**Kick-off: tray feeder with its own pick-up robot**

Our SMT customers place odd components that arrive in JEDEC trays. Their placement machines lose time fetching these, and bent leads stop the line. We need a docking feeder that stores trays, picks components out, straightens leads where needed, and presents components one by one. We expect to build 60 a year.

**Work**
- Store at least 16 trays (322.6 × 135.9 × 7.62 mm), up to 1.5 kg each and 27 kg in total.
- Handle components up to 100 g and 6.5 mm high. The first is 18 × 18 mm, with two rows of seven 0.5 mm leads, 15.24 mm apart.
- Average 1.5 s per component from the furthest row, straightening excluded.
- Bring any stored tray into reach within 4.5 s, without starving the host.

**Host machine (fixed)**
- Two sockets, 404 mm apart, each take a 38 × 14 mm tongue with its underside 714 mm above the floor.
- The pick point is 187 mm to one side of the sockets' middle, 101 mm behind the docking face and 953.5 mm above the floor.

**Place**
- Feeders stand side by side, so width is 550 mm at most. Length is up to 1,450 mm and height up to 2,250 mm, over everything.
- Mass is 300 kg without components. One person rolls it into place.
- Operators refill it from the rear, by hand and without tools.
- Supply is 220 V AC, 2 kVA, and air at 0.5 MPa.
- It works in a dry indoor hall with electrostatic protection.

**Safety**
- No moving part may be reachable while powered. Guards and stops are shared with the host, to EN ISO 13849-1, performance level d.

**Cost**
- Aim for a build cost under €18,000, with no budget for dedicated tooling beyond simple workshop fixtures.

Processes and suppliers are open.

# The design

**What 550 mm of width leaves**

Two trays side by side need a pallet about 300 mm wide. Nine such pallets hold 18 trays. Laid end to end they would be 9 × 350 = 3,150 mm long, so they are stacked in a rear tower. One at a time comes forward under a hood.

The worst elevator load is 27 kg of payload plus an estimated 30 kg of carriage, magazine and pallets: 57 × 9.81 = 559 N.

| Choice | Taken | Alternative, and why it loses |
|---|---|---|
| Robot | Cartesian gantry | A SCARA's column would block the pallet or the host. Beside the pallet, its elbow needs width that the track uses |
| Heads | Two | One head needs about 1.6 s per component |
| Head lift | Air slides, 40 mm | Servo axes add two drives and cost |
| Elevator | Ball screw, 10 mm lead | A belt on a 15.9 mm pitch radius needs 8.9 N m, hence a gearbox, and drops the load if it breaks |
| Gantry motors | Folded back by belts | In line, the 447 mm X bar plus a 100 mm motor exceeds the 540 mm frame |

**Making room for the elevator**

The elevator hangs on one side wall, leaving the rear free for refilling. Its carriage face stands 145 mm from the body's middle. A centred magazine, with its 320 mm wide floor, would reach 160 mm and hit it, so the magazine and the station sit 20 mm toward the other side.

The load hangs 204 mm from the screw's axis: 559 × 0.204 = 114 N m. Blocks 139 mm apart turn this into 820 N, shared by two 20 mm guide blocks, which are rated in kilonewtons.

Indexing needs 320 mm of travel. The range is 700 mm; its upper end lifts the lowest pallet to 1,158 mm, level with the refill flap.

**Changing pallets without a gripper**

A fixed T-shaped hook rides on the shuttle. The pallets' notches pass over it as the elevator moves, so nothing has to open or close. Two steel strips keep the other pallets in, and each also rests against a 13 N magnet.

In the station, two 4.97 mm pins rise into a 5 mm hole and a slot. The slot absorbs errors in hole distance. The fingers are 8 mm wide in 11 mm tray slots.

The worst change is two shuttle strokes of 500 mm at 500 mm/s (1.1 s each at 5 m/s²), eight slots at 300 mm/s (1.17 s at 3 m/s²) and 0.3 s for the pins: 3.7 s.

**One working height**

An air slide has one stroke, so pockets, former and track all lie at the host's 953.5 mm. The nozzle's 10 mm spring buffer absorbs component height. One head has a suction cup, the other a parallel gripper.

The longest X move is 289 mm: 0.289/0.8 + 0.8/8 = 0.46 s. Two such moves, eight head strokes of 0.13 s, and about 0.6 s for hops, vacuum and jaws give 2.6 s per pair, or 1.3 s each.

The cup's 8.8 mm mouth at 0.6 bar of vacuum holds 60.8 × 0.06 = 3.6 N, against 1 N of weight. With both axes speeding up and a friction of 0.5, 100 g needs 0.1 × (9.81 + 11.3 / 0.5) = 3.2 N. That 1.1-fold reserve is too small: heavy components need a larger cup or gentler moves.

**What each axis needs**

| Axis | Needed | Rated thrust |
|---|---|---|
| Elevator, 400 W | 559 N steady; 57 × (9.81 + 3) = 730 N while speeding up, within the motor's threefold peak | 2π × 1.27 × 0.9 / 0.010 = 718 N |
| Shuttle, 100 W, 5:1 | about 54 N: friction, magnet, 5.5 kg at 5 m/s² | 2π × 0.32 × 0.9 / 0.020 = 90 N |
| Gantry Y, 400 W | 8 kg × 8 m/s² = 64 N, plus screw and rotor | 2π × 1.27 × 0.85 / 0.020 = 339 N |
| Gantry X, 200 W | 2 kg × 8 m/s² = 16 N, plus screw and rotor | 2π × 0.64 × 0.85 / 0.020 = 171 N |

Angular-contact pairs take the screws' thrust. Of the servo axes only the elevator can fall, so only its motor has a brake. Descending, it returns 559 × 0.3 = 168 W less losses, or about 145 W, to a 200 W resistor.

The Y screw drives the beam at one end. Two blocks 64 mm apart take the resulting yaw, and a leg on a second rail carries the far end. Under the 2 kg head, the 60 × 15 mm X bar sags 20 × 440³ / (48 × 69,000 × 16,875) = 0.03 mm.

**Leads and queue**

A 20 mm cylinder gives 157 N, or 11 N per lead. Bending a 0.5 mm lead for good, by its tip 3 mm from the root, takes 0.5³ / 6 × 400 / 3 = 2.8 N at a yield stress of 400 N/mm². Grooved combs press each row against an anvil, bearing on the leads 0.05 mm before metal meets metal. How far they spring back is to be tested.

The belt track reports full at the eleventh component. At 1.5 s each, a full queue feeds the host for 16 s, well beyond a pallet change. A vee at its end centres the component.

**Sixty a year, no moulds or dies**

Castings and press tools are out. Slotted profile, laser-cut sheet and milled plate need only programs and drilling jigs. Both gantry axes share their bearing block, retainer and drive plate.

| Pieces | Material | Process and what it asks |
|---|---|---|
| Base plate | S235, 15 mm | Cut, drilled, tapped, powder coated |
| Posts and rails | 6063-T6, 40 mm profile | Sawn, drilled, tapped; end screws are reached through 6 mm holes |
| Panels, doors, hood | DC01, 1.5 mm | Laser-cut, bent at 1.5 mm inside radius, powder coated |
| Deck, uprights, elevator, gantry | 6061-T6 | Milled; plate windows have 12 mm corners |
| Pallets | 430 stainless, 1.5 mm | Laser-cut, bent; pin hole reamed and slot milled. Magnetic, so magnets hold the trays |
| Guides, magazine sides | 6061-T6 | Milled, hard anodised against sliding wear |
| Hook, dock tongues | C45 | Milled, nickel plated |
| Nest, jaw, fingers | O1 | Milled, hardened, ground |
| Nozzle | 303 stainless | Turned |
| Panes | Acrylic, 4 mm | Laser-cut |

The base plate weighs 54 × 114.2 × 1.5 × 7.85 g = 73 kg and keeps the tall tower's centre of mass low. Motors, screws, rail guides, air parts and controls are bought.

**Stopping, wiring and air**

One two-channel chain holds the stop button, doors, hatches, flap, docking switch and host contacts. It removes torque from the servo drives and drops two contactors. The elevator brake closes, the cylinders' valves centre, and the nozzle keeps its component. The host must carry a coded magnet for the docking switch; as the host is fixed, the buyer has still to allow it.

Controls stand below the deck. Cables rise through four grommets; two carriers, with 50 and 36 mm bend radii, serve the beam and heads. Trunking in the tower's rear corners stays clear of the magazine.

**Building and reaching it**

Posts go on the base plate first; slot nuts and rails slide down them in order. Then come the elevator, magazine, electrical plate and the low panels at both ends. The deck arrives with its station, track and former fitted, followed by the gantry, docking parts and remaining panels.

For service, side hatches lift off. Two thumb screws free the magazine, which should be emptied before lifting. Trays slide in through the rear flap onto the pallets' open ends.

**Check against the brief**

| Target | Verdict |
|---|---|
| 16 trays, 27 kg | Met: 18 trays; 559 N against 718 N |
| 100 g, 6.5 mm high | Height met: the buffer gives 6 of its 10 mm. 100 g not shown: the cup's reserve is too small |
| 1.5 s per component | 1.3 s calculated; to be tested |
| 4.5 s tray change, host fed | 3.7 s calculated, 16 s queue; to be tested |
| Host sockets and pick point | Met: 404 mm, tongues 38 × 14 mm at 714 mm; 187, 101 and 953.5 mm |
| Width 550 mm | **Missed**: 549 mm above the base, but caster heads reach 2 × (240 + 39) = 558 mm, and front wheels that trail outward 2 × (240 + 52 + 35) = 654 mm |
| Length 1,450, height 2,250 mm | Met: 1,307 and 2,025 mm |
| 300 kg, rolled by one person | Estimated at about 300 kg, no margin; weight and pushing to be tested |
| 220 V, 2 kVA; air 0.5 MPa | 1,100 W of motors plus a 240 W supply; peak draw and air flow to be tested |
| Refill from rear, no tools | Met: 135.9 mm trays pass singly through a 315 mm opening; the flap has a knob |
| Electrostatic protection | Antistatic belt and cup; the acrylic panes still need an antistatic coating; whole path to be tested |
| No moving part reachable, performance level d | Guards are on two channels, but only the docked host closes the open docking end; reach and level to be validated |
| €18,000 | Not costed, so the parts list must be priced before release; air slides, shared gantry pieces and processes without moulds or dies serve it |

**Weak spots, and what they still need**

- The front casters must move inward before release.
- Opening the flap gives reach to the elevator, so refilling stops the feeder and, through the shared chain, the host. Either the flap gets a safety zone of its own, or the buyer must agree to the pause.
- Straightening adds about 1 s per component, so a host that takes one every 1.5 s would have to wait if all need it. Between pallet changes it keeps pace if no more than one in five needs it (1.3 + 0.2 × 1 = 1.5 s); I have to ask the buyer how many to expect.
- Nest, jaw, fingers and track bed suit one component size and must be changed for others.
- The Y screw turns at 3,000 rpm over a 645 mm span. With a root near 10 mm, its permissible speed, 80% of the critical one, is about 15.1 × 10⁷ × 10 / 645² = 3,600 rpm. That margin is thin and needs a run-up test.

design.py (build123d, millimetres) builds the pieces and their assembly, and ends with product, the parts list, where each made piece names the folder of its shop programs. Its other words: bodies: what moves as one, the first standing still; joins: how the copies of a body hold; joints: a tree, each at 0 in the pose drawn; couples: gears, screws, belts and cables; cables: drawn only; order: each copy with the way it comes from, and how far; show: about six seconds of the product at work; slings: cloth or cord fast to two bodies; carries: the load of its use; yearly: how many are made in a year; spec: the ratings, loads, sizes and flows of such a product; drives: what moves each axis; tools: tool points with their payload. Part 1 of 6:

FILE: design.py
"""SMT tray feeder with a two-head Cartesian robot. x runs across, y from the docking end rearward, z up from the floor."""
import math
from collections import defaultdict, namedtuple
from functools import cache

from build123d import *


# ---- Body
HALF = 270                      # half the frame's width
BAR = 40                        # slotted profile, 8 mm slot
POST_X, CLEAR = HALF - BAR / 2, HALF - BAR
FRONT_Y, CABINET_Y, TOWER_Y, REAR_Y = 43, 599, 740, 1185
BASE_Z, BASE_T = 120, 15
DECK_Z, DECK_T, DECK_Y = 720, 15, 697.5
BASE_TOP, DECK_TOP = BASE_Z + BASE_T, DECK_Z + DECK_T
HOOD_Z, HOOD_TOP, SEAM_Z, TOP = 948, 1480, 1180, 1700
SKIN = 1.5
FOLD = 2 * SKIN                 # what a right-angled bend takes from a face
SKIN_X, POST_TOP = HALF + SKIN, TOP - SKIN
POST_YS = [FRONT_Y + BAR / 2, CABINET_Y - BAR / 2, TOWER_Y + BAR / 2, REAR_Y - BAR / 2]
FOOT_X, FOOT_YS = 215, (101, 1132)
CASTERS = [(240, 252, -125), (-240, 252, -90), (173, 985, 65), (-173, 985, 27)]     # x, y, the way it trails
FAN_RAIL_Z, DOOR_RAIL_Z, DECK_RAIL_Z, TOP_RAIL_Z = 290, 1046, DECK_Z - BAR / 2, POST_TOP - BAR / 2
LOW_RAIL_Z, WIDE_RAIL_Z, HIGH_RAIL_Z, CABINET_RAIL_Z, TIE_Z = 647, 1187, 1653, 676, 433
SLOT, LIP, CORE, END_TAP = 8.2, 4, 6.8, 20
LEAD_IN = 0.5                   # at the mouth of every bearing's and motor's seat
DOWEL_PLAY, DOWEL_ROOM = 0.05, 1        # a dowel in its slot: play across, and room each way along it

# ---- Hatches, doors and what they carry
GAP, LAP, SIDE_LAP = 1.5, 6, 16         # round a hatch; how far its frame reaches behind it, and at the sides of one that lifts off
GUARD_IN, GUARD_PITCH = 8, 18           # from an opening's edge to its guard switch, and on to the magnet: 5 of air
DOCK_SWITCH_AT, PLUG_LONG = (25, 795), 6
HOOD_HATCH, HOOD_HATCH_AT, HOOD_LATCH = (601, 406), (368, 1215), 144
WINDOW, WINDOW_Z, PANE_LAP, PANE_T = (482, 266), 1194, 20, 4
CABINET_HATCH, CABINET_HATCH_AT, CABINET_LATCH = (420, 481), (321, 405.5), 106
VENT_ZS, VENT_RINGS, VENT_WEB = (262, 454), ((44, 36), (30, 22), (16, 0)), 7
LATCH, LATCH_DROP = (42, 54), 34
ROOF_HATCH, ROOF_HATCH_AT, ROOF_WINDOW, ROOF_HINGE = (364, 564), (20, 340), (250, 450), 180
BULGE_Y, BULGE_X = 680, 232
DOOR_X, DOOR_DEEP, UPPER_DOOR, LOWER_DOOR = 228, 12, (1068, 1656), (258, 1024)
HINGE_X, HINGE_RISE, HINGE_HOLE = 229, 6, (21, 12)
UPPER_HINGES, LOWER_HINGES = (1168, 1557), (375, 908)
SCREEN, SCREEN_AT, SCREEN_HOLES = (206, 154), (10, 1497), (98, 91)
FLAP, FLAP_AT, FLAP_HINGE, FLAP_AXIS = (312, 203), (25, 1246.5), 83, (REAR_Y + 1.5, 1144)
DOOR_WINDOW, DOOR_WINDOW_Z = (246, 528), 640
PULL, PULL_X, PULL_ZS = (34, 88), -187, (1361, 638)
CATCH_ZS = (1250, 800)
STRIP_Z, RECESS, RECESS_AT, RECESS_DEEP = (136, 255), (101, 78), (101.5, 196), 58
PORT_Z, PORT_XS = 169, (-110, -150, -190)
FAN_X, FAN_Z, FAN_HOLES = 117, 198, 105
HANDLE_Z, HANDLE_PITCH, GRIP_PITCH = 1025, 130, 88
BOX_Z, BOX_DEEP, BOX_KNEE, BOX_SLOPE, BOX_R = (1123, 1403), 51, 1186, 38, 12
STOP_Z, BUTTON_Z, BUTTON_PITCH = 1371, 1334, 36.5
BUTTON_WAY_Z = BUTTON_Z - BUTTON_PITCH / 2      # for the buttons' leads
PULL_BAR_Z, PULL_BAR_LONG, PULL_BLOCK = 1511, 150, (38, 15, 16)
LIGHT_AT, LIGHT_D, LENS, LENS_PITCH, LENS_Z = (186, 819), 52, 48, 68, 121
DOCK_Z, DOCK_HIGH, DOCK_PLATE, DOCK_BLOCK, DOCK_X = 683, 50, (52, 255, 15), (106, 20), 202
TONGUE, TONGUE_Z = (38, 58, 14), 714

# ---- Station; the mechanism's middle lies off the body's, to make room for the elevator
MID = -20
UPRIGHT_T, UPRIGHT_IN, UPRIGHT_Y, NOSE_Y, NOSE_Z = 12, 157, DECK_Y - 4, 56, 812
NEAR_X, FAR_X = MID + UPRIGHT_IN + UPRIGHT_T, MID - UPRIGHT_IN - UPRIGHT_T      # the uprights' outer faces
NOTCH_Z, NOTCH_END, NEAR_STEP, FAR_STEP, STEP_LONG = 920, 658, 63, 157, 33
GUIDE_Z, GUIDE_HIGH, GUIDE_WIDE, LEDGE = 938, 20, 25, 6.5
LEDGE_BEVEL, WALL_BACK = 2, 6   # a guide's lead-in for a pallet that comes in low; its wall ends short of the bevel
PALLET, PALLET_T, RIM, PALLET_TONGUE = (300, 350), 1.5, 10, (100, 15)
CORNER, CORNER_IN = 21, 5       # a pallet's rear rim, at its far corner only, and how far it is set in
PALLET_Z, STATION_Y, SHUTTLE_TRAVEL = 948, 200, 500
MAGAZINE_Y = STATION_Y + SHUTTLE_TRAVEL
TRAY, POCKETS, POCKET_PITCH, TRAY_PLAY = (135.9, 322.6, 7.62), (4, 9), (31, 34), 0.1      # JEDEC matrix tray
TRAY_XS = [PALLET[0] / 2 - PALLET_T - (k + 0.5) * TRAY[0] - (k + 1) * TRAY_PLAY for k in (0, 1)]      # side by side against the near rim, in line with the flap
TRAY_Y = PALLET_TONGUE[1] + PALLET_T + TRAY[1] / 2
PART, POCKET_DEEP = (18, 6.5), 3.62
LEAD_D, LEAD_LONG, LEADS, LEAD_PITCH, ROW_PITCH = 0.5, 3, 7, 2.54, 15.24      # dual in line, 0.6 inch
SEAT_Z = round(PALLET_Z + PALLET_T + TRAY[2] - POCKET_DEEP, 1)      # pockets, nest and track lie level, since an air slide has one stroke only
HOOK_NECK, HOOK_HEAD, HOOK_PLAY, HOOK_HIGH, HOOK_BEVEL = (12, 7.5), (30, 6), 1, 18, 2
RAIL_Z, SHUTTLE_Y, ARM_Z, ARM_T, ARM_WIDE, CROSS_Y = 903, 127, 928, 8, 30, 180
BELT_Z, BELT_YS, BELT_X, PULLEY_R, BELT_T = 850, (38, 668), 164.5, 15.35, 2      # HTD 5M, 20 teeth
LOCATOR_X, LOCATOR_Y, LOCATOR_Z, LOCATOR_STROKE = -60, 375, 827, 30
PIN_X, PIN_Y = -134, 60                 # the locator's pins rise beside the far tray
PIN_HOLE, PIN_PLAY = 5, 0.03            # a pallet's reamed hole and its milled slot; the play comes off the pins
NEAR_SPACER, FAR_SPACER = (12, 925), (38, 862)
STRIP_X, STRIP_WIDE, STRIP_RIB, STRIP_T, STRIP_RAMP = MID - 48, 50, 16, 2, (25, 10)      # retaining strips; their lead-in's angle and length
BRIDGE_ZS, BRIDGE_LEG = (885, 978, 1008), 20      # over the exit

# ---- Track and lead former
TRACK_X, TRACK_YS, TRACK_GAP, TRACK_RAIL, ROLLER, TRACK_BELT_T = 167, (78, 428), 20, 8, 12, 1
TRACK_Z, TRACK_TOP = SEAT_Z - TRACK_BELT_T - ROLLER / 2, SEAT_Z + 7
TRACK_END, TRACK_SCREWS, STOP_Y, DROP_Y = 440, (130, 250, 370), 100, 340      # the heads set parts down at DROP_Y
FIBRE_YS, FIBRE_Z = [STOP_Y + (k + 0.5) * PART[0] + ROW_PITCH / 2 for k in (0, 10)], SEAT_Z + 1      # on the rear leads of the first and the eleventh part
STOP_CLEAR, STOP_VEE = 0.4, (7.2, 0.3, 2.1)      # over the belt; the notch's half width at its floor, its floor's relief, its flanks
FORMER_Y, FORMER_LONG, FORMER_FLOOR, FORMER_Z = 455, 70, SEAT_Z - 6, SEAT_Z + 9
FORMER_STROKE, NEST_Y = 6, 466          # the combs meet the anvils 4 before the cylinder's end; the front anvil's face

# ---- Elevator and magazine
SLOTS, SLOT_PITCH, SLOT_OUT, GROOVE = 9, 40, 4, (6, 14)
LIFT_Z = PALLET_Z - SLOT_OUT * SLOT_PITCH      # the lowest slot
LIFT_RANGE = (-330, 370)
LIFT_X, LIFT_Y, LIFT_FACE, LIFT_WIDE, LIFT_TOP = 184, 900, CLEAR - 15, 230, 1312
LIFT_RAIL_Y, LIFT_RAIL_Z, LIFT_RAIL_LONG = 80, 265, 960
LIFT_BLOCK_ZS, LIFT_NUT_Z = (LIFT_Z - 135, LIFT_Z + 4), LIFT_Z - 112
FOOT_BEARING_Z, HEAD_BEARING_Z, COUPLING_Z, LIFT_MOTOR_Z = 245, 1225, 1272, LIFT_TOP + 12
FOOT_BUFFER_Y, FOOT_BLOCK_WIDE = 55, 132        # the foot buffers stand under the carriage's spacers, and catch a full magazine on its way down
CARRIAGE_X, CARRIAGE_T, CARRIAGE_Z, CARRIAGE_SIZE = 145, 15, LIFT_Z - 68, (224, 220)
PLATFORM_TOP, PLATFORM_T, PLATFORM_LONG, GUSSET = LIFT_Z - 26, 12, 325, (260, 130)
SIDE_T, SIDE_IN, SIDE_LONG, SIDE_BELOW, SIDE_HIGH, LID_T = 12, 144.5, 351, 20, 376, 6
FLARE, MOUTH, LID_IN, GATE_T = (20, 2), 2.5, 22, 4      # a groove opens up and down by FLARE, and sideways by MOUTH

# ---- Gantry: two screw modules of one size
BEAM_Y, HEAD_X = 600, 100
Y_TRAVEL, X_TRAVEL, SCREW_LEAD = 480, 315, 20
Y_MODULE_X, Y_MODULE_Z, X_MODULE_X, X_MODULE_Z = 225, 1071, -230, 1238
BAR_WIDE, BAR_T, END_ROOM, SCREW_UP, MOTOR_DROP, BELT_SET = 60, 15, 22, 46, 95, 2      # END_ROOM: from a carriage at the end of its range to the buffers' seat
Y_CARRIAGE, X_CARRIAGE, Y_BLOCK_PITCH, HEAD_SHIFT = 110, 60, 64, 3      # lengths; the heads stand off their carriage's middle toward the track
HOUSING_WIDE, HOUSING_HIGH, BLOCK_HIGH, BLOCK_HOLES = 62, 44, 24, (15, 19)      # HGW15 block
BEARING_BLOCK_T, RETAINER_T, END_T, DRIVE_T, SADDLE_T, PULLEY_S = 22, 6, 16, 10, 10, -17.5
NIP = 0.3                       # a pair of fixed bearings stands out of its block, so that the retainer clamps even the narrowest rings
RISER_YS, LEG_Z = (150, 470), 830
HEAD_T, HEAD_WIDE, SLIDE_Z, HEAD_TOP, HEAD_STROKE, TOOL_OUT = 10, 42, 1066, 1347, 40, 14
HEAD_Y = BEAM_Y - HOUSING_WIDE / 2 - HEAD_T / 2
JAW_X, JAW_STROKE, VACUUM_Z = 10.5, 2, 7
TOOL_LOW = SEAT_Z + 0.5         # the cup at its slide's full stroke; the nozzle's buffer takes up a part's height
FINGER_LOW = SEAT_Z + LEAD_LONG + 0.5   # the finger tips at full stroke: on the part's body, over the former's combs and anvils
FINGER_WIDE = 8                 # a tray's slot takes the fingers wherever the pallet lies on its pins
NOZZLE = (8, 2.5, 5, 5, 3.8, 15, 20, 24, 4)     # outside, bore, thread, stud, relief; ends of shank, cone and tip; the cup's seat
BARB, CUP_HIGH = (4.8, 1.6, 2.6), 6      # the barb's diameter; its crest and its foot, from the tip
CARRIER, Y_CARRIER_R, X_CARRIER_R = (36, 20), 50, 36

# ---- Cabinet
PANEL_X, PANEL_Y, PANEL_T = -40, (110, 550), 2
DIN_ZS, DIN_Y, DIN_LONG = (235, 640), 120, 340
DRIVE_Z, DRIVE_YS, BOARD_AT, BOARD, BOARD_HOLES = 440, (150, 210, 270, 330), (505, 645), (80, 70), (35, 30)
DUCTS, DUCT_END, DUCT_DEEP, RISER_DUCT_Y = {"floor": (152, 25), "low": (325, 40), "high": (558, 60)}, 495, 60, 525      # z and width
TRUNK, TRUNK_Y, TRUNK_Z = 40, 1085, 200      # in the tower's rear corners
BOARD_T, BOARD_PLUGS = 1.6, {"supply": (-23, -27), "PLC": (10, 27), "host": (10, -27)}
DECK_HOLES, DECK_HOLE_D = ((60, 520), (-130, 520), (205, 630), (-209, 490)), 36

# ---- Materials and finishes
ALU, PROFILE, PANEL, STEEL = "aluminium 6061-T6", "aluminium 6063-T6", "steel DC01", "mild steel S235"
GREY, ANODISED, BRIGHT, BLACK = "#66686b paint", "aluminium", "zinc steel", "black plastic"

EX, EY, EZ = Vector(1, 0, 0), Vector(0, 1, 0), Vector(0, 0, 1)
SIDES = (("near", 1), ("far", -1))
LOW = (Align.CENTER, Align.CENTER, Align.MIN)
CUT = Mode.SUBTRACT


# ======================================================================== Parts list and places

PIECES, PLACES, MAKERS, BODIES, JOINS = {}, {}, {}, defaultdict(list), []
THREADS, REAMED, DOWEL_SLOTS = defaultdict(list), defaultdict(list), defaultdict(list)


def frame(at, x=EX, z=EZ):
    return Location(Plane(at, x_dir=x, z_dir=z))


def facing(way, *at):
    """An upright frame whose z points that way."""
    return frame(at, EZ.cross(way), way)


def pointing(way, at):
    return Location(Plane(at, z_dir=way))


def spot(place, *point):
    return (place * Pos(*point)).position


def turn(place, way):
    return spot(place, way) - place.position


def corners(x, y):
    return [(i * x, j * y) for i in (-1, 1) for j in (-1, 1)]


def enter(name, facts, maker=None):
    PIECES.setdefault(name, facts)
    PLACES.setdefault(name, [])
    MAKERS.setdefault(name, maker)


def stand(name, place, body="frame"):
    """One more copy of a piece; gives the copy's name."""
    PLACES[name].append(place)
    BODIES[body].append(copy := f"{name}-{len(PLACES[name])}")
    return copy


def listed(name, facts, places, body):
    def note(make):
        enter(name, facts, make := cache(make))
        for k, place in enumerate(places):
            stand(name, place, body if isinstance(body, str) else body[k])
        return make
    return note


def made(name, material, finish, *places, body="frame", **more):
    return listed(name, {"folder": name.lower().replace(" ", "_"), "material": material, "finish": finish, **more}, places, body)


def bought(name, what, finish, grams, *places, body="frame", **more):
    return listed(name, {"bought": what, "finish": finish, **({"grams": grams} if grams else {}), **more}, places, body)


def every(name):
    return [f"{name}-{k + 1}" for k in range(len(PLACES[name]))]


def copies(name):
    shape = MAKERS[name]()
    return [place * shape for place in PLACES[name]]


def join(how, *pairs):
    JOINS.extend([a, b, how] for a, b in pairs)


# ======================================================================== Features

def span(x0, x1, y0, y1, r=0, mode=Mode.ADD):
    """A rectangle of a sketch, by its sides."""
    with Locations(((x0 + x1) / 2, (y0 + y1) / 2)):
        RectangleRounded(abs(x1 - x0), abs(y1 - y0), r, mode=mode) if r else Rectangle(abs(x1 - x0), abs(y1 - y0), mode=mode)


def window(at, size, r=0, more=0):
    span(at[0] - size[0] / 2 - more, at[0] + size[0] / 2 + more, at[1] - size[1] / 2 - more, at[1] + size[1] / 2 + more, r, CUT)


def rounds(d, *at, mode=CUT):
    with Locations(*at):
        Circle(d / 2, mode=mode)


def outline(*points, mode=Mode.ADD):
    """A polygon of a sketch; a corner with a third number is rounded by it."""
    face = Face(Wire.make_polygon([p[:2] for p in points]))
    for x, y, r in (p for p in points if len(p) == 3):
        face = face.fillet_2d(r, [face.vertices().sort_by_distance((x, y, 0))[0]])
    add(face if face.normal_at().Z > 0 else -face, mode=mode)


def block(x0, x1, y0, y1, z0, z1, mode=Mode.ADD, r=0):
    with BuildSketch(Plane.XY.offset(z0), mode=Mode.PRIVATE) as sketch:
        span(x0, x1, y0, y1, r)
    extrude(sketch.sketch, z1 - z0, dir=EZ, mode=mode)


def rod(d, z0, z1, *at, mode=Mode.ADD):
    with Locations(*[(x, y, min(z0, z1)) for x, y in at or [(0, 0)]]):
        Cylinder(d / 2, abs(z1 - z0), align=LOW, mode=mode)


def pin(d, at, way, long, mode=Mode.ADD):
    add(Solid.make_cylinder(d / 2, long, Plane(at, z_dir=way)), mode=mode)


def hexagon(flats, z0, z1, mode=Mode.ADD):
    with BuildSketch(Plane.XY.offset(z0), mode=Mode.PRIVATE) as sketch:
        RegularPolygon(flats / 2, 6, major_radius=False)
    extrude(sketch.sketch, z1 - z0, dir=EZ, mode=mode)


def lead_in(d, at, way):
    """The chamfer at the mouth of a seat."""
    add(Solid.make_cone(d / 2 + LEAD_IN, d / 2, LEAD_IN, Plane(at, z_dir=way)), mode=CUT)


def turned(*points, mode=Mode.ADD):
    """A body of revolution about z from its (radius, z) outline."""
    revolve(Face(Wire.make_polygon([(r, 0, z) for r, z in points])), Axis.Z, mode=mode)


def flange(a, b, *legs, t=SKIN):
    """Folds the sheet's edge from a to b, with the sheet on its left. A leg is (angle, straight length[, inside radius])."""
    a, b = Vector(*a), Vector(*b)
    along = (b - a).normalized()
    at, up, edges = a + EZ * (t / 2), EZ, []
    for angle, straight, *radius in legs:
        centre = at + up * math.copysign((radius[0] if radius else t) + t / 2, angle)
        swing = lambda p, part: centre + (p - centre).rotate(Axis((0, 0, 0), along), -angle * part)
        faces = [at + up * (t / 2), at - up * (t / 2)]
        edges += [Edge.make_line(*faces)] * (not edges) + [Edge.make_three_point_arc(p, swing(p, 0.5), swing(p, 1)) for p in faces]
        at, up = swing(at, 1), up.rotate(Axis((0, 0, 0), along), -angle)
        run = along.cross(up) * straight
        edges += [Edge.make_line(swing(p, 1), swing(p, 1) + run) for p in faces]
        at += run
    edges.append(Edge.make_line(at + up * (t / 2), at - up * (t / 2)))
    extrude(Face(Wire(edges)), (b - a).length, dir=along)


def rims(x0, x1, y0, y1, t=SKIN, **high):
    """Right-angled flanges on the named sides of a flat rectangle, by their outside heights."""
    ends = {"bottom": ((x0, y0), (x1, y0)), "right": ((x1, y0), (x1, y1)), "top": ((x1, y1), (x0, y1)), "left": ((x0, y1), (x0, y0))}
    for side, h in high.items():
        flange(*ends[side], (90, h - 2 * t), t=t)


@cache
def grille():
    with BuildSketch(mode=Mode.PRIVATE) as slots:
        for outer, inner in VENT_RINGS:
            Circle(outer)
            if inner:
                Circle(inner, mode=CUT)
        Rectangle(100, VENT_WEB, mode=CUT)
        Rectangle(VENT_WEB, 100, mode=CUT)
    return slots.sketch


# ======================================================================== Screwed joints
# Each joint is listed once; its screws and nuts, and the holes in the pieces that it names, follow from the list.
# Set screws, studs and all screws of the axes go in with medium thread lock, air fittings with thread sealant.

PITCH = {3: 0.5, 4: 0.7, 5: 0.8, 6: 1, 8: 1.25, 16: 2, 20: 2.5}
CLEARANCE = {3: 3.4, 4: 4.5, 5: 5.5, 6: 6.6, 8: 9}
COUNTERBORE = {3: 6.5, 4: 8, 5: 10, 6: 11, 8: 15}
CAP_HEAD, KEY = {3: 5.5, 4: 7, 5: 8.5, 6: 10, 8: 13}, {3: 2.5, 4: 3, 5: 4, 6: 5, 8: 6}
BUTTON_HEAD, LOW_KEY = {3: 5.7, 4: 7.6, 5: 9.5, 6: 10.5, 8: 14}, {3: 2, 4: 2.5, 5: 3, 6: 4, 8: 5}
CLINCH, FLANGE_NUT_HIGH, STUD_FOOT = {4: (5.4, 7.9), 5: (6.4, 8.7)}, 5.5, 0.7
STANDARD = {"Cap": "ISO4762", "Button": "ISO7380", "Sunk": "ISO10642", "Set": "ISO4026"}
Fixing = namedtuple("Fixing", "kind d long at out grip through into nut screw_copy nut_copy")
FIXINGS, DOWELS, SLOTTED = defaultdict(list), defaultdict(list), {}


def make_screw(kind, d, long):
    r, tip = d / 2, min(0.12 * d, 0.6)
    shank = [(0, -long), (r - tip, -long), (r, tip - long)]
    with BuildPart() as part:
        if kind == "Cap":
            head = CAP_HEAD[d] / 2
            turned(*shank, (r, 0), (head, 0), (head, 0.9 * d), (0.9 * head, d), (0, d))
            hexagon(KEY[d], 0.45 * d, d, CUT)
        elif kind == "Button":
            head, high = BUTTON_HEAD[d] / 2, 0.55 * d
            with BuildSketch(Plane.XZ):
                with BuildLine():
                    Polyline((0.4 * head, high), (0, high), *shank, (r, 0), (head, 0), (head, 0.15 * high))
                    ThreePointArc((head, 0.15 * high), (0.76 * head, 0.66 * high), (0.4 * head, high))
                make_face()
            revolve(axis=Axis.Z)
            hexagon(LOW_KEY[d], 0.4 * high, high, CUT)
        elif kind == "Sunk":
            turned(*shank, (r, -0.62 * d), (1.12 * d, 0), (0, 0))
            hexagon(LOW_KEY[d], -0.44 * d, 0, CUT)
        elif kind == "Set":
            turned(*shank, (r, 0), (0, 0))
            hexagon(r, -0.39 * long, 0, CUT)
        elif kind == "Thumb":
            turned(*shank, (r, 0), (d, 0), (d, 6), (2 * d, 6), (2 * d, 9.5), (0, 9.5))
        else:                   # weld stud
            turned(*shank, (r, -STUD_FOOT), (r + 0.75, -STUD_FOOT), (r + 0.75, 0), (0, 0))
    return part.part


def make_nut(kind, d):
    with BuildPart() as part:
        if kind == "Slot nut":
            block(-8, 8, -6.75, 6.75, LIP, LIP + 5)
            block(-8, 8, -3.9, 3.9, LIP - 1.5, LIP)
            rod(3.5, LIP + 5, LIP + 8, (5.75, 0))       # the sprung ball, which keeps it at its height in the slot
        elif kind == "Clinch nut":
            rod(CLINCH[d][0], -0.9, 0)
            rod(CLINCH[d][1], 0, 2)
        else:                   # flange nut
            rod(2.5 * d, 0, 1)
            hexagon(CAP_HEAD[d], 1, FLANGE_NUT_HIGH)
        rod(d, -1, 11, mode=CUT)
    return part.part


def thread(d, start, end, male=False, pitch=None):
    return {"male": male, "d": d, "pitch": pitch or PITCH[d], "from": list(start), "to": list(end)}


def bolts(name, screw, points, out, grip, through=(), into=None, nut=None, slot=None, host=None, on=Location(), body="frame"):
    """Screws whose thread starts at the points, with their heads grip further out. They pass through the named pieces into
    a tapped one, or into a nut: a slot nut that lies along slot, or a clinch nut or a weld stud's nut on the copy host."""
    kind, size = screw.split()
    d, long = map(int, size[1:].split("x"))
    piece, out = f"{kind} screw {size}" if kind != "Weld" else f"Weld stud {size}", turn(on, out)
    facts = {"bought": f"{STANDARD[kind]} {size}", "finish": "blackened steel" if kind == "Button" else BRIGHT} if kind in STANDARD else {
        "bought": f"{'knurled thumb screw DIN 464' if kind == 'Thumb' else 'weld stud ISO 13918 PT'} {size}", "finish": BRIGHT if kind == "Thumb" else "steel",
        "material": STEEL, "threads": [thread(d, (0, 0, -1), (0, 0, -long), True)]}
    enter(piece, facts, lambda: make_screw(kind, d, long))
    if nut:
        what, z0, z1 = ("roll-in T-slot nut for 8 mm slot, with spring ball and earthing teeth,", LIP - 1.5, LIP + 5) if slot else ("flange nut with nylon insert,", 0, FLANGE_NUT_HIGH)
        facts = {"bought": f"{what} M{d}", "material": STEEL, "finish": BRIGHT, "threads": [thread(d, (0, 0, z0), (0, 0, z1))]}
        enter(f"{nut} M{d}", {"bought": f"CLINCH M{d}"} if nut == "Clinch nut" else facts, lambda: make_nut(nut, d))
    for at in (spot(on, p) for p in points):
        screw_copy = stand(piece, pointing(out, at + out * grip), body)
        nut_copy = nut and stand(f"{nut} M{d}", frame(at, slot, -out) if slot else pointing(-out, at), body)
        if host:
            JOINS.append([screw_copy, host, "weld"] if kind == "Weld" else [nut_copy, host, "press"])
        FIXINGS[name].append(Fixing(kind, d, long, at, out, grip, through, into, nut, screw_copy, nut_copy))


def make_dowel(d, long):
    with BuildPart() as part:
        Cylinder(d / 2, long, align=LOW)
        chamfer(part.edges().filter_by(GeomType.CIRCLE), d / 10)
    return part.part


def dowels(name, d, long, points, out, fast, loose, body="frame", on=Location(), slotted=True):
    """Pins that are pressed half-way into the copy fast, and locate the piece loose.
    slotted: loose has a hole for the first, and for the second a slot that points at that hole, so both go in however their distance strays."""
    enter(piece := f"Dowel {d}x{long}", {"bought": f"ISO2338 {d}x{long}"}, lambda: make_dowel(d, long))
    out = turn(on, out)
    for at in (spot(on, p) for p in points):
        copy = stand(piece, pointing(out, at - out * (long / 2)), body)
        join("press", (copy, fast))
        DOWELS[name].append((copy, d, long, at, out, fast.rpartition("-")[0], loose))
    if slotted:
        SLOTTED[copy, loose] = (spot(on, points[0]) - at).normalized()


def dowel_slot(name, d, mouth, deep):
    """mouth: a plane with x along the slot and z into the piece."""
    DOWEL_SLOTS[name].append((d + DOWEL_PLAY, mouth, deep))
    with BuildSketch(mouth, mode=Mode.PRIVATE) as sketch:
        SlotCenterToCenter(2 * DOWEL_ROOM, d + DOWEL_PLAY)
    return extrude(sketch.sketch, deep, dir=mouth.z_dir, mode=Mode.PRIVATE).solid()


def in_metal(blank, at, way):
    """The stretches of a line that lie in the blank, as distances from at."""
    hits, runs = sorted({round((p - at).dot(way), 3) for p, _ in blank.find_intersection_points(Axis(at, way))}), []
    for a, b in zip(hits, hits[1:]):
        if len(hits) == 2 or blank.is_inside(at + way * ((a + b) / 2)):
            runs.append((runs.pop()[0] if runs and runs[-1][1] == a else a, b))
    return runs


def tapped(name, d, at, way, deep, through=False, pitch=None, cut=True):
    """A tapped hole from at, that way; the drill of a blind one goes three pitches further."""
    at, pitch = Vector(at), pitch or PITCH[d]
    THREADS[name].append(thread(d, at, at + way * deep, pitch=pitch))
    holes = [Solid.make_cylinder(d / 2, deep, Plane(at, z_dir=way))]
    if not through:
        holes.append(Solid.make_cylinder(round(d - pitch, 1) / 2, 3 * pitch, Plane(at + way * deep, z_dir=way)))
    return add(holes, mode=CUT) if cut else holes


def screw_holes(part, name):
    """All holes that the listed screws and dowels need in this piece."""
    blank, cutters, done = part.part, [], set()
    room = blank.bounding_box()

    def local(place, at, out):
        at, out = spot(place.inverse(), at), turn(place.inverse(), out)
        key = tuple(round(v, 2) + 0 for v in (*at, *out))
        if key in done or any(abs(w) < 0.01 and not lo < v < hi for v, w, lo, hi in zip(at, out, room.min, room.max)):
            return at, out, []
        done.add(key)
        return at, out, in_metal(blank, at, out)

    for f in sorted((f for group in FIXINGS.values() for f in group if name in f.through or name == f.into), key=lambda f: f.grip - f.long):
        for place in PLACES[name]:
            at, out, runs = local(place, f.at, f.out)
            hole = lambda d, a, b: cutters.append(Solid.make_cylinder(d / 2, b - a, Plane(at + out * a, z_dir=out)))
            for a, b in runs:
                if name == f.into and abs(b) < 0.01:
                    deep = f.long - f.grip + 2 * PITCH[f.d]
                    through = deep + 3 * PITCH[f.d] + 0.3 * f.d + 1 > -a
                    cutters += tapped(name, f.d, at, -out, -a if through else round(deep, 1), through, cut=False)
                elif name in f.through and b > 0.01 and a < f.grip - 0.01:
                    clinched = f.nut == "Clinch nut" and abs(a) < 0.01
                    hole(CLINCH[f.d][0] if clinched else 6 if f.kind == "Weld" else CLEARANCE[f.d], a, b)
                    if f.kind == "Sunk" and b > f.grip - 0.01:
                        cutters.append(Solid.make_cone(1.12 * f.d, 0, 1.12 * f.d, Plane(at + out * f.grip, z_dir=-out)))
                    elif b > f.grip + 0.01:
                        hole(COUNTERBORE[f.d], f.grip, b)
    for copy, d, long, *line in (w[:5] for group in DOWELS.values() for w in group if name in w[5:]):
        for place in PLACES[name]:
            at, out, runs = local(place, *line)
            for a, b in (run for run in runs if min(map(abs, run)) < 0.01):
                way, thick = (out, b) if b > 0.01 else (-out, -a)
                deep = thick if thick < long / 2 + 5 else long / 2 + 2
                if (copy, name) in SLOTTED:
                    cutters.append(dowel_slot(name, d, Plane(at, x_dir=turn(place.inverse(), SLOTTED[copy, name]), z_dir=way), deep))
                else:
                    REAMED[name].append((d, at, way, deep))
                    cutters.append(Solid.make_cylinder(d / 2, deep, Plane(at, z_dir=way)))
    if cutters:
        add(cutters, mode=CUT)


# ======================================================================== Base and frame

FEET = [(s * FOOT_X, y) for y in FOOT_YS for s in (1, -1)]


@made("Base plate", STEEL, GREY, Pos(0, FRONT_Y, BASE_Z), threads=[thread(20, (x, y - FRONT_Y, 0), (x, y - FRONT_Y, BASE_T)) for x, y in FEET])
def make_base_plate():
    with BuildPart() as part:
        with BuildSketch():
            span(-HALF, HALF, 0, REAR_Y - FRONT_Y)
        extrude(amount=BASE_T)
        screw_holes(part, "Base plate")
        for d, (x, y, *_) in [(20, foot) for foot in FEET] + [(16, caster) for caster in CASTERS]:
            tapped("Base plate", d, (x, y - FRONT_Y, 0), EZ, BASE_T, True)
    return part.part


@bought("Foot", "levelling foot M20 x 125 with 78 mm pad", "stainless steel", 620, *[Pos(x, y, 0) for x, y in FEET], threads=[thread(20, (0, 0, 40), (0, 0, 145), True)])
def make_foot():
    with BuildPart() as part:
        turned((0, 0), (39, 0), (39, 4), (37, 5), (39, 6), (39, 8), (28, 19), (10, 19), (10, 144), (9, 145), (0, 145))
        hexagon(30, 19, 34)
    return part.part


@bought("Foot nut", "ISO4035 M20", BRIGHT, 0, *[Pos(x, y, BASE_Z - 10) for x, y in FEET])
def make_foot_nut():
    with BuildPart() as part:
        hexagon(30, 0, 10)
        Hole(10)
    return part.part


CASTER, CASTER_PLACES, TRAIL, WHEEL = "swivel caster 70 mm, 150 kg, stem M16", [Pos(x, y, BASE_Z) * Rot(0, 0, a) for x, y, a in CASTERS], (52, -83), 70


@bought("Caster", CASTER, "#76787a paint", 700, *CASTER_PLACES, threads=[thread(16, (0, 0, 0), (0, 0, 14), True)])
def make_caster():
    with BuildPart() as part:
        with BuildSketch(Plane.XZ):
            outline((10, -25), (48, -25, 8), (74, -62), (TRAIL[0], TRAIL[1]), (30, -73), (10, -73))
            rounds(WHEEL - 4, TRAIL, mode=Mode.ADD)
        extrude(amount=28, both=True)
        turned((0, -73), (39, -73), (39, -25), (10, -25), (10, 0), (8, 0), (8, 14), (0, 14))
        pin(WHEEL + 2, (TRAIL[0], -25, TRAIL[1]), EY, 50, CUT)
        pin(14, (TRAIL[0], -29, TRAIL[1]), EY, 58)
    return part.part


@bought("Caster wheel", CASTER, "#6a6c6e plastic", 250, *[place * pointing(EY, (TRAIL[0], 0, TRAIL[1])) for place in CASTER_PLACES])
def make_caster_wheel():
    with BuildPart() as part:
        Cylinder(WHEEL / 2, 49.6)
        fillet(part.edges().filter_by(GeomType.CIRCLE), 2)
        Hole(7)
    return part.part


PROFILES = {}                   # piece: cells side by side, length, tapped ends (x, z), cross holes (d, way, z)


def cells(count):
    return [(k - (count - 1) / 2) * BAR for k in range(count)]


def profile_section(count):
    """The outline and the voids of a profile that is count cells wide."""
    h, w = BAR / 2, count * BAR / 2
    slot = [(-SLOT / 2, 0), (-SLOT / 2, LIP), (-10, LIP), (-10, 7), (-5, 12), (5, 12), (10, 7), (10, LIP), (SLOT / 2, LIP), (SLOT / 2, 0)]
    half = [(1 - w, -h), *[(c + u, v - h) for c in cells(count) for u, v in slot], (w - 1, -h), (w, 1 - h), *[(w - v, u) for u, v in slot], (w, h - 1)]
    voids = [[(x + u, y + v) for u, v in ((-2.75, -2.75), (2.75, -2.75), (2.75, 2.75), (-2.75, 2.75))] for x, y in corners(w - 4.75, h - 4.75)]
    if count == 2:
        voids.append([(7, -17), (7, -11), (12, -5), (12, 5), (7, 11), (7, 17), (-7, 17), (-7, 11), (-12, 5), (-12, -5), (-7, -11), (-7, -17)])
    return half + [(-x, -y) for x, y in half], voids


def profile(name):
    count, long, ends, access = PROFILES[name]
    rim, voids = profile_section(count)
    with BuildPart() as part:
        with BuildSketch():
            outline(*rim)
            for void in voids:
                outline(*void, mode=CUT)
            rounds(CORE, *[Pos(c, 0) * Rot(0, 0, 45) for c in cells(count)])
        extrude(amount=long)
        for x, z in ends:
            tapped(name, 8, (x, 0, z), -EZ if z else EZ, END_TAP - (3 if z and access else 0), True)
        for d, way, z in access:
            pin(d, EZ * z - way * (BAR / 2), way, BAR, CUT)
    return part.part


def post(name, y, top, across, along, wires=()):
    """The 6 mm holes are for the key that tightens a rail's end screw."""
    holes = [(d, way, z - BASE_TOP) for d, way, zs in ((6, EX, across), (6, EY, along), (8, EY, wires)) for z in zs]
    PROFILES[name] = (1, top - BASE_TOP, [(0, 0), (0, top - BASE_TOP)], holes)
    bolts("posts", "Sunk M8x30", [(s * POST_X, y, BASE_TOP) for s in (1, -1)], -EZ, BASE_T, ["Base plate"])
    return made(name, PROFILE, ANODISED, *[Pos(s * POST_X, y, BASE_TOP) for s in (1, -1)])


def rail(name, long, places, count=1, ends=None):
    """Its end screws slide down the posts' slots, and are tightened through the posts."""
    PROFILES[name] = (count, long, ends := ends or [(c, z) for c in cells(count) for z in (0, long)], [])
    for k, place in enumerate(places):
        for end, out in ((0, -EZ), (long, EZ)):
            bolts(f"{name}-{k + 1} {end > 0}", "Button M8x20", [(x, 0, z) for x, z in ends if z == end], out, LIP, on=place)
    return made(name, PROFILE, ANODISED, *places)


def lengthwise(y, *zs):
    return [frame((s * POST_X, y, z), EZ, EY) for z in zs for s in (1, -1)]


WIDE_TIE_Z = CABINET_RAIL_Z - BAR / 2


@post("Cabinet front post", POST_YS[0], DECK_Z, (FAN_RAIL_Z, DECK_RAIL_Z), (CABINET_RAIL_Z,))
def make_cabinet_front_post():
    return profile("Cabinet front post")


@post("Cabinet rear post", POST_YS[1], DECK_Z, (DECK_RAIL_Z,), (TIE_Z, CABINET_RAIL_Z - BAR, CABINET_RAIL_Z))
def make_cabinet_rear_post():
    return profile("Cabinet rear post")


@post("Tower front post", POST_YS[2], POST_TOP, (TOP_RAIL_Z,), (TIE_Z, LOW_RAIL_Z, CABINET_RAIL_Z, *[WIDE_RAIL_Z + c for c in cells(2)], HIGH_RAIL_Z))
def make_tower_front_post():
    return profile("Tower front post")


@post("Tower rear post", POST_YS[3], POST_TOP, (DOOR_RAIL_Z, TOP_RAIL_Z), (LOW_RAIL_Z, *[WIDE_RAIL_Z + c for c in cells(2)], HIGH_RAIL_Z), (BUTTON_WAY_Z,))
def make_tower_rear_post():
    return profile("Tower rear post")


@rail("Cross rail", 2 * CLEAR, [facing(EX, -CLEAR, POST_YS[k], z) for k, z in ((0, FAN_RAIL_Z), (0, DECK_RAIL_Z), (1, DECK_RAIL_Z), (3, DOOR_RAIL_Z), (2, TOP_RAIL_Z), (3, TOP_RAIL_Z))])
def make_cross_rail():
    return profile("Cross rail")


@rail("Tower rail", REAR_Y - TOWER_Y - 2 * BAR, lengthwise(TOWER_Y + BAR, LOW_RAIL_Z, HIGH_RAIL_Z))
def make_tower_rail():
    return profile("Tower rail")


@rail("Wide tower rail", REAR_Y - TOWER_Y - 2 * BAR, lengthwise(TOWER_Y + BAR, WIDE_RAIL_Z), 2)
def make_wide_tower_rail():
    return profile("Wide tower rail")


@rail("Cabinet rail", CABINET_Y - FRONT_Y - 2 * BAR, lengthwise(FRONT_Y + BAR, CABINET_RAIL_Z))
def make_cabinet_rail():
    return profile("Cabinet rail")


@rail("Tie rail", TOWER_Y - CABINET_Y, lengthwise(CABINET_Y, TIE_Z))
def make_tie_rail():
    return profile("Tie rail")


@rail("Wide tie rail", TOWER_Y - CABINET_Y, lengthwise(CABINET_Y, WIDE_TIE_Z), 2, [(-BAR / 2, 0), (BAR / 2, TOWER_Y - CABINET_Y)])
def make_wide_tie_rail():
    return profile("Wide tie rail")


# ======================================================================== Side panels
# The cut edges of all outer panels, hatches and doors are brushed round, 0.2 to 0.5, before they are coated; the rounding isn't drawn

def both_sides(y, z, inset=0):
    """Frames on the outside of the near and the far wall, with z pointing in."""
    return [facing(-EX, SKIN_X - inset, y, z), facing(EX, inset - SKIN_X, y, z)]


def flat_sides(y, z):
    return [facing(EX, HALF, y, z), facing(EX, -SKIN_X, y, z)]


def side_screws(panel, spots, into=None, slot=None):
    for side, s in SIDES:
        bolts(f"{panel} {side}", "Button M4x12", [(s * HALF, y, z) for y, z in spots], EX * s, SKIN, [panel], into, slot and "Slot nut", slot)


BASE_EDGE_Z, DECK_EDGE_Z, TOWER_MID = BASE_Z + BASE_T / 2, DECK_Z + DECK_T / 2, (TOWER_Y + REAR_Y) / 2
side_screws("Upper panel", [(TOWER_MID + s * off, z) for s in (-1, 1) for off, z in ((157, HIGH_RAIL_Z), (173, WIDE_RAIL_Z + BAR / 2))], slot=EY)
side_screws("Lower panel", [(TOWER_MID + off, WIDE_RAIL_Z - BAR / 2) for off in (-150, 0, 150)] + [(TOWER_MID + off, LOW_RAIL_Z) for off in (-173, 173)], slot=EY)
side_screws("Lower panel", [(TOWER_MID + off, BASE_EDGE_Z) for off in (-153, 0, 153)], "Base plate")
FILLER_MID, SURROUND_YS = (CABINET_Y + TOWER_Y) / 2, [CABINET_HATCH_AT[0] + s * CABINET_HATCH[0] / 2 for s in (-1, 1)]
side_screws("Filler", [(FILLER_MID - 43, CABINET_RAIL_Z), (FILLER_MID + 43, CABINET_RAIL_Z), (FILLER_MID, TIE_Z)], slot=EY)
side_screws("Filler", [(FILLER_MID + off, BASE_EDGE_Z) for off in (-43, 43)], "Base plate")
side_screws("Surround", [(y, CABINET_RAIL_Z) for y in SURROUND_YS], slot=EY)
side_screws("Surround", [(y, 416) for y in POST_YS[:2]], slot=EZ)
side_screws("Surround", [(y, BASE_EDGE_Z) for y in SURROUND_YS], "Base plate")


def flat_panel(name, long, high):
    with BuildPart() as part:
        with BuildSketch():
            span(0, long - 0.5, 0, high - 0.5)
        extrude(amount=SKIN)
        screw_holes(part, name)
    return part.part


@made("Upper panel", PANEL, GREY, *flat_sides(TOWER_Y + 0.5, SEAM_Z + 0.5))
def make_upper_panel():
    return flat_panel("Upper panel", REAR_Y - TOWER_Y, TOP - SEAM_Z)


@made("Lower panel", PANEL, GREY, *flat_sides(TOWER_Y + 0.5, BASE_Z))
def make_lower_panel():
    return flat_panel("Lower panel", REAR_Y - TOWER_Y, SEAM_Z - BASE_Z)


@made("Filler", PANEL, GREY, *flat_sides(CABINET_Y, BASE_Z))
def make_filler():
    return flat_panel("Filler", TOWER_Y - CABINET_Y, DECK_Z - BASE_Z)


@made("Surround", PANEL, GREY, *flat_sides(FRONT_Y, BASE_Z))
def make_surround():
    with BuildPart() as part:
        with BuildSketch():
            span(0, CABINET_Y - FRONT_Y - 0.5, 0, DECK_Z - BASE_Z - 0.5)
            window((CABINET_HATCH_AT[0] - FRONT_Y, CABINET_HATCH_AT[1] - BASE_Z), CABINET_HATCH, 1)
        extrude(amount=SKIN)
        screw_holes(part, "Surround")
    return part.part


# ---- Lift-off hatches: a lip at the bottom and two slide latches at the top hold each against a spot-welded frame.

def hatch_sketch(size, latch):
    RectangleRounded(size[0] - 2 * GAP, size[1] - 2 * GAP, 1)
    for s in (-1, 1):
        window((s * latch, size[1] / 2 - LATCH_DROP), LATCH, 2)


def frame_opening(size):
    Rectangle(size[0] - 2 * SIDE_LAP, size[1] - 2 * LAP, mode=CUT)


@made("Cabinet hatch frame", PANEL, GREY, *both_sides(*CABINET_HATCH_AT, SKIN))
def make_cabinet_hatch_frame():
    with BuildPart() as part:
        with BuildSketch():
            span(-CABINET_HATCH[0] / 2 - 16, CABINET_HATCH[0] / 2 + 16, -CABINET_HATCH[1] / 2 - 16, CABINET_HATCH[1] / 2 + 9, 2)
            frame_opening(CABINET_HATCH)
        extrude(amount=SKIN)
    return part.part


@made("Cabinet hatch", PANEL, GREY, *both_sides(*CABINET_HATCH_AT))
def make_cabinet_hatch():
    with BuildPart() as part:
        with BuildSketch():
            hatch_sketch(CABINET_HATCH, CABINET_LATCH)
            with Locations(*[(s * CABINET_LATCH, z - CABINET_HATCH_AT[1]) for s in (-1, 1) for z in VENT_ZS]):
                add(grille(), mode=CUT)
        extrude(amount=SKIN)
    return part.part


@made("Hood hatch frame", PANEL, GREY, *both_sides(*HOOD_HATCH_AT, SKIN))
def make_hood_hatch_frame():
    w, h = HOOD_HATCH[0] / 2 + 11, HOOD_HATCH[1] / 2 + 11
    with BuildPart() as part:
        with BuildSketch():
            Rectangle(2 * w, 2 * h)
            frame_opening(HOOD_HATCH)
        extrude(amount=SKIN)
        rims(-w, w, -h, h, left=10, right=10, top=10, bottom=10)
    return part.part


HOOD_HATCHES, WINDOW_UP, KEEPER_AT = both_sides(*HOOD_HATCH_AT), WINDOW_Z - HOOD_HATCH_AT[1], (273, 33.5)


@made("Hood hatch", PANEL, GREY, *HOOD_HATCHES)
def make_hood_hatch():
    with BuildPart() as part:
        with BuildSketch():
            hatch_sketch(HOOD_HATCH, HOOD_LATCH)
            window((0, WINDOW_UP), WINDOW, 15)
        extrude(amount=SKIN)
        screw_holes(part, "Hood hatch")
    return part.part


def pane(name, size):
    with BuildPart() as part:
        with BuildSketch():
            RectangleRounded(size[0] + 2 * PANE_LAP, size[1] + 2 * PANE_LAP, 30)
        extrude(amount=PANE_T)
        screw_holes(part, name)
    return part.part


def pane_studs(name, host, place, size, xs, ys, body="frame"):
    w, h = size[0] / 2 + PANE_LAP / 2, size[1] / 2 + PANE_LAP / 2
    points = [(x, s * h, PANE_T) for x in xs for s in (-1, 1)] + [(s * w, y, PANE_T) for y in ys for s in (-1, 1)]
    bolts(f"{host} pane", "Weld M4x10", points, -EZ, PANE_T, [name], nut="Flange nut", host=host, on=place, body=body)


@made("Hood pane", "acrylic", "#3a9aa6 plastic", *[place * Pos(0, WINDOW_UP, SKIN) for place in HOOD_HATCHES])
def make_hood_pane():
    return pane("Hood pane", WINDOW)


@bought("Hatch magnet", "coded magnet for a guard switch", "#a89a9a plastic", 30, *[place * Pos(s * KEEPER_AT[0], 0, SKIN) for place in HOOD_HATCHES for s in (-1, 1)])
def make_hatch_magnet():        # one at each end, so that a hatch fits either side
    with BuildPart() as part:
        block(-8, 8, -40, 40, 0, 5, r=2)
        block(-8, 8, -28, 28, 5, 12, r=2)
        screw_holes(part, "Hatch magnet")
    return part.part


for k, place in enumerate(HOOD_HATCHES):
    pane_studs("Hood pane", f"Hood hatch-{k + 1}", PLACES["Hood pane"][k], WINDOW, (-190, 0, 190), (-73, 73))
    bolts(f"Hood hatch-{k + 1} magnets", "Button M3x6", [(x, y, SKIN) for x, y in corners(*KEEPER_AT)], -EZ, SKIN, ["Hood hatch"], "Hatch magnet", on=place)
HATCHES = [(f"{name}-{k + 1}", place, size[1] / 2, latch) for name, size, latch in (("Cabinet hatch", CABINET_HATCH, CABINET_LATCH), ("Hood hatch", HOOD_HATCH, HOOD_LATCH)) for k, place in enumerate(PLACES[name])]


@bought("Latch", "flush spring slide latch 42 x 54, clip-in", "#d8d8d8 plastic", 35, *[place * Pos(s * x, h - LATCH_DROP, 0) for _, place, h, x in HATCHES for s in (-1, 1)])
def make_latch():
    w, h = LATCH[0] / 2, LATCH[1] / 2
    with BuildPart() as part:
        block(-w, w, -h, h, -2, SKIN, r=2)
        block(-w - 2, w + 2, -10, 10, SKIN, 4)
        block(-17, 17, -h + 4, LATCH_DROP - LAP - 0.1, SKIN, 9, r=2)
        block(-12, 12, -6, h - 6, 9, 22, r=2)
        block(-10, 10, h - 4, h + 7, FOLD, 6)
        block(-15, 15, -21, 23, -2, 6, CUT, 1)
        block(-14, 14, -6, 22, -1, 6, r=1)
        block(-14, 14, -17, -12, -3, 6)
    return part.part


def hatch_lip(size):
    w = size[0] / 2 - SIDE_LAP - 0.3
    with BuildPart() as part:
        with BuildSketch():
            span(-w, w, 0, 12)
        extrude(amount=SKIN)
        flange((-w, 0), (w, 0), (25, 9))
    return part.part


@made("Cabinet hatch lip", PANEL, GREY, *[place * Pos(0, LAP + 4 - h, SKIN) for _, place, h, _ in HATCHES[:2]])
def make_cabinet_hatch_lip():
    return hatch_lip(CABINET_HATCH)


@made("Hood hatch lip", PANEL, GREY, *[place * Pos(0, LAP + 4 - h, SKIN) for _, place, h, _ in HATCHES[2:]])
def make_hood_hatch_lip():
    return hatch_lip(HOOD_HATCH)


def plug(at, way):
    """A keyed M8 socket with the lead's plug in it."""
    pin(8, at, way, PLUG_LONG)


def guard_case(name, wired=False):
    with BuildPart() as part:
        block(-6.5, 6.5, -27, 27, 0, 4, r=2)
        block(-6.5, 6.5, -14, 14, 4, 11)
        if wired:
            plug((0, 0, 11), EZ)
        screw_holes(part, name)
    return part.part


def guard(name, piece, host, place, body="frame"):
    """A guard switch or its magnet, on two weld studs."""
    bolts(name, "Weld M4x10", [(0, s * 21, 4) for s in (-1, 1)], -EZ, 4, [piece], nut="Flange nut", host=host, on=place, body=body)
    GUARDS[name] = (stand(piece, place, body), place)


GUARDS = {}                     # name: copy, place
bought("Guard switch", "two-channel coded guard switch 24 V, 15 mm range, with M8 plug", BLACK, 20)(lambda: guard_case("Guard switch", True))
bought("Guard magnet", "small coded magnet for a guard switch", BLACK, 12)(lambda: guard_case("Guard magnet"))
# Each hatch's guard switch sits at its rear edge; REAR_EDGES gives that edge's place in the hatch's own x
REAR_EDGES = [-s * size[0] / 2 for size in (CABINET_HATCH, HOOD_HATCH) for _, s in SIDES]

for (hatch, place, *_), edge in zip(HATCHES, REAR_EDGES):
    inward = -math.copysign(1, edge)
    guard(f"{hatch} guard", "Guard switch", hatch.replace("-", " frame-"), place * Pos(edge + inward * GUARD_IN, 0, FOLD))
    if "Cabinet" in hatch:
        guard(f"{hatch} magnet", "Guard magnet", hatch, place * Pos(edge + inward * (GUARD_IN + GUARD_PITCH), 0, SKIN))
for k, (hatch, *_) in enumerate(HATCHES):
    join("weld", (hatch.replace("-", " lip-"), hatch))      # spot welds
    join("clamp", *[(f"Latch-{2 * k + n}", hatch) for n in (1, 2)])
join("weld", ("Cabinet hatch frame-1", "Surround-1"), ("Cabinet hatch frame-2", "Surround-2"), ("Hood hatch frame-1", "Near hood side-1"), ("Hood hatch frame-2", "Far hood side-1"))

# ---- Middle covers and hood

SILL, HOOD_EDGE, HOOD_BAND, BRACKET_YS, BRACKET_Z, NOTCH_YS = 20, 21, 24, (518, 660), 774, (143, 555)
for (side, s), spacer, bracket in zip(SIDES, (NEAR_SPACER, FAR_SPACER), ("Cover bracket-1", "Cover bracket-2")):
    cover, wall = f"{side.title()} cover", f"{side.title()} hood side"
    bolts(cover, "Button M4x12", [(s * HALF, y, DECK_EDGE_Z) for y in (87, 259, 508, 680)], EX * s, SKIN, [cover], "Deck")
    bolts(cover, "Button M4x8", [(s * (HALF - 2), y, BRACKET_Z) for y in BRACKET_YS], EX * s, SKIN + 2, [cover, "Cover bracket"], nut="Clinch nut", host=bracket)
    bolts(cover, "Button M4x12", [(s * HALF, *spacer)], EX * s, SKIN, [cover], f"{side.title()} spacer")
    bolts(f"{side} sill", "Button M4x8", [(s * (SKIN_X - 12), y, HOOD_Z + SKIN) for y in (90, 350, 620)], -EZ, 2 * SKIN, [cover, wall], nut="Clinch nut", host=f"{wall}-1")
    bolts(wall, "Button M4x12", [(s * POST_X, TOWER_Y, z) for z in (HOOD_Z + 24, HOOD_TOP - 40)], -EY, SKIN, [wall], nut="Slot nut", slot=EZ)
    bolts(f"{side} eaves", "Button M5x8", [(s * (HALF - SKIN), 39 + 201 * k, HOOD_TOP - 13) for k in range(4)], EX * s, 2 * SKIN, [wall, "Hood roof"], nut="Clinch nut", host="Hood roof-1")
    bolts(f"{side} bracket", "Cap M5x12", [(s * (HALF - 14), y, DECK_TOP) for y in (545, 633)], EZ, 2, ["Cover bracket"], "Deck")


def middle_cover(name, hand, cut_back):
    """hand is the sign of x that points rearward."""
    top = HOOD_Z - DECK_Z - FOLD
    nose = [(4, 177), (cut_back, 177, 2), (cut_back, 29, 2)] if cut_back else [(4, 29, 2)]
    breaks = [4, *[y + s * 12 for y in NOTCH_YS for s in (-1, 1)], TOWER_Y]
    with BuildPart() as part:
        with BuildSketch():
            outline(*[(hand * y, *rest) for y, *rest in [(TOWER_Y, 0), (TOWER_Y, top), (4, top), *nose, (46, 29, 6), (46, 0)]])
            for y in NOTCH_YS:
                window((hand * y, top), (24, 15))
        extrude(amount=SKIN)
        for ends in zip(breaks[::2], breaks[1::2]):
            rims(*sorted(hand * y for y in ends), 0, top, top=SILL)
        screw_holes(part, name)
    return part.part


@made("Near cover", PANEL, GREY, both_sides(0, DECK_Z)[0])
def make_near_cover():
    return middle_cover("Near cover", -1, 0)


# The host carries a coded magnet at its docking face: undocked, the feeder can't be started
guard("dock guard", "Guard switch", "Near cover-1", both_sides(*DOCK_SWITCH_AT, SKIN)[0])


@made("Far cover", PANEL, GREY, both_sides(0, DECK_Z)[1])
def make_far_cover():
    return middle_cover("Far cover", 1, 28)


@made("Cover bracket", PANEL, GREY, *both_sides(sum(BRACKET_YS) / 2, DECK_TOP, SKIN))
def make_cover_bracket():
    with BuildPart() as part:
        with BuildSketch():
            span(-83, 83, 4, 50)
        extrude(amount=2)
        rims(-83, 83, 4, 50, 2, bottom=24)
        screw_holes(part, "Cover bracket")
    return part.part


def hood_side(name, hand):
    high, (x0, x1) = HOOD_TOP - HOOD_Z, sorted((hand * FOLD, hand * (TOWER_Y - FOLD)))
    front, rear = ("left", "right")[::hand]
    with BuildPart() as part:
        with BuildSketch():
            span(x0, x1, FOLD, high)
            window((hand * HOOD_HATCH_AT[0], HOOD_HATCH_AT[1] - HOOD_Z), HOOD_HATCH, 1)
        extrude(amount=SKIN)
        rims(x0, x1, FOLD, high, bottom=SILL, **{front: 46, rear: 30})
        block(-FOLD, FOLD, 0, high - HOOD_BAND, HOOD_EDGE, 46, CUT)
        screw_holes(part, name)
    return part.part


@made("Near hood side", PANEL, GREY, both_sides(0, HOOD_Z)[0])
def make_near_hood_side():
    return hood_side("Near hood side", -1)


@made("Far hood side", PANEL, GREY, both_sides(0, HOOD_Z)[1])
def make_far_hood_side():
    return hood_side("Far hood side", 1)


def overhead(x, y, z):
    """A frame on a roof, with z pointing down and y rearward."""
    return frame((x, y, z), -EX, -EZ)


@made("Hood roof", PANEL, GREY, overhead(0, 0, HOOD_TOP))
def make_hood_roof():
    w, y0, y1, band, gap = HALF - FOLD, FOLD, TOWER_Y - FOLD, SKIN_X - 46.5, CLEAR - 2
    with BuildPart() as part:
        with BuildSketch():
            span(-w, w, y0, y1)
            span(-gap, gap, DECK_Y - FOLD, TOWER_Y, mode=CUT)
            window((-ROOF_HATCH_AT[0], ROOF_HATCH_AT[1]), ROOF_HATCH, 1)
        extrude(amount=SKIN)
        rims(-w, w, y0, y1, left=HOOD_BAND, right=HOOD_BAND)
        rims(-band, band, y0, DECK_Y - FOLD, bottom=HOOD_BAND, top=40)
        screw_holes(part, "Hood roof")
    return part.part


@made("Roof hatch frame", PANEL, GREY, overhead(*ROOF_HATCH_AT, HOOD_TOP - SKIN))
def make_roof_hatch_frame():
    with BuildPart() as part:
        with BuildSketch():
            RectangleRounded(ROOF_HATCH[0] + 28, ROOF_HATCH[1] + 28, 2)
            window((0, 0), ROOF_HATCH, 2, -LAP)
        extrude(amount=SKIN)
    return part.part
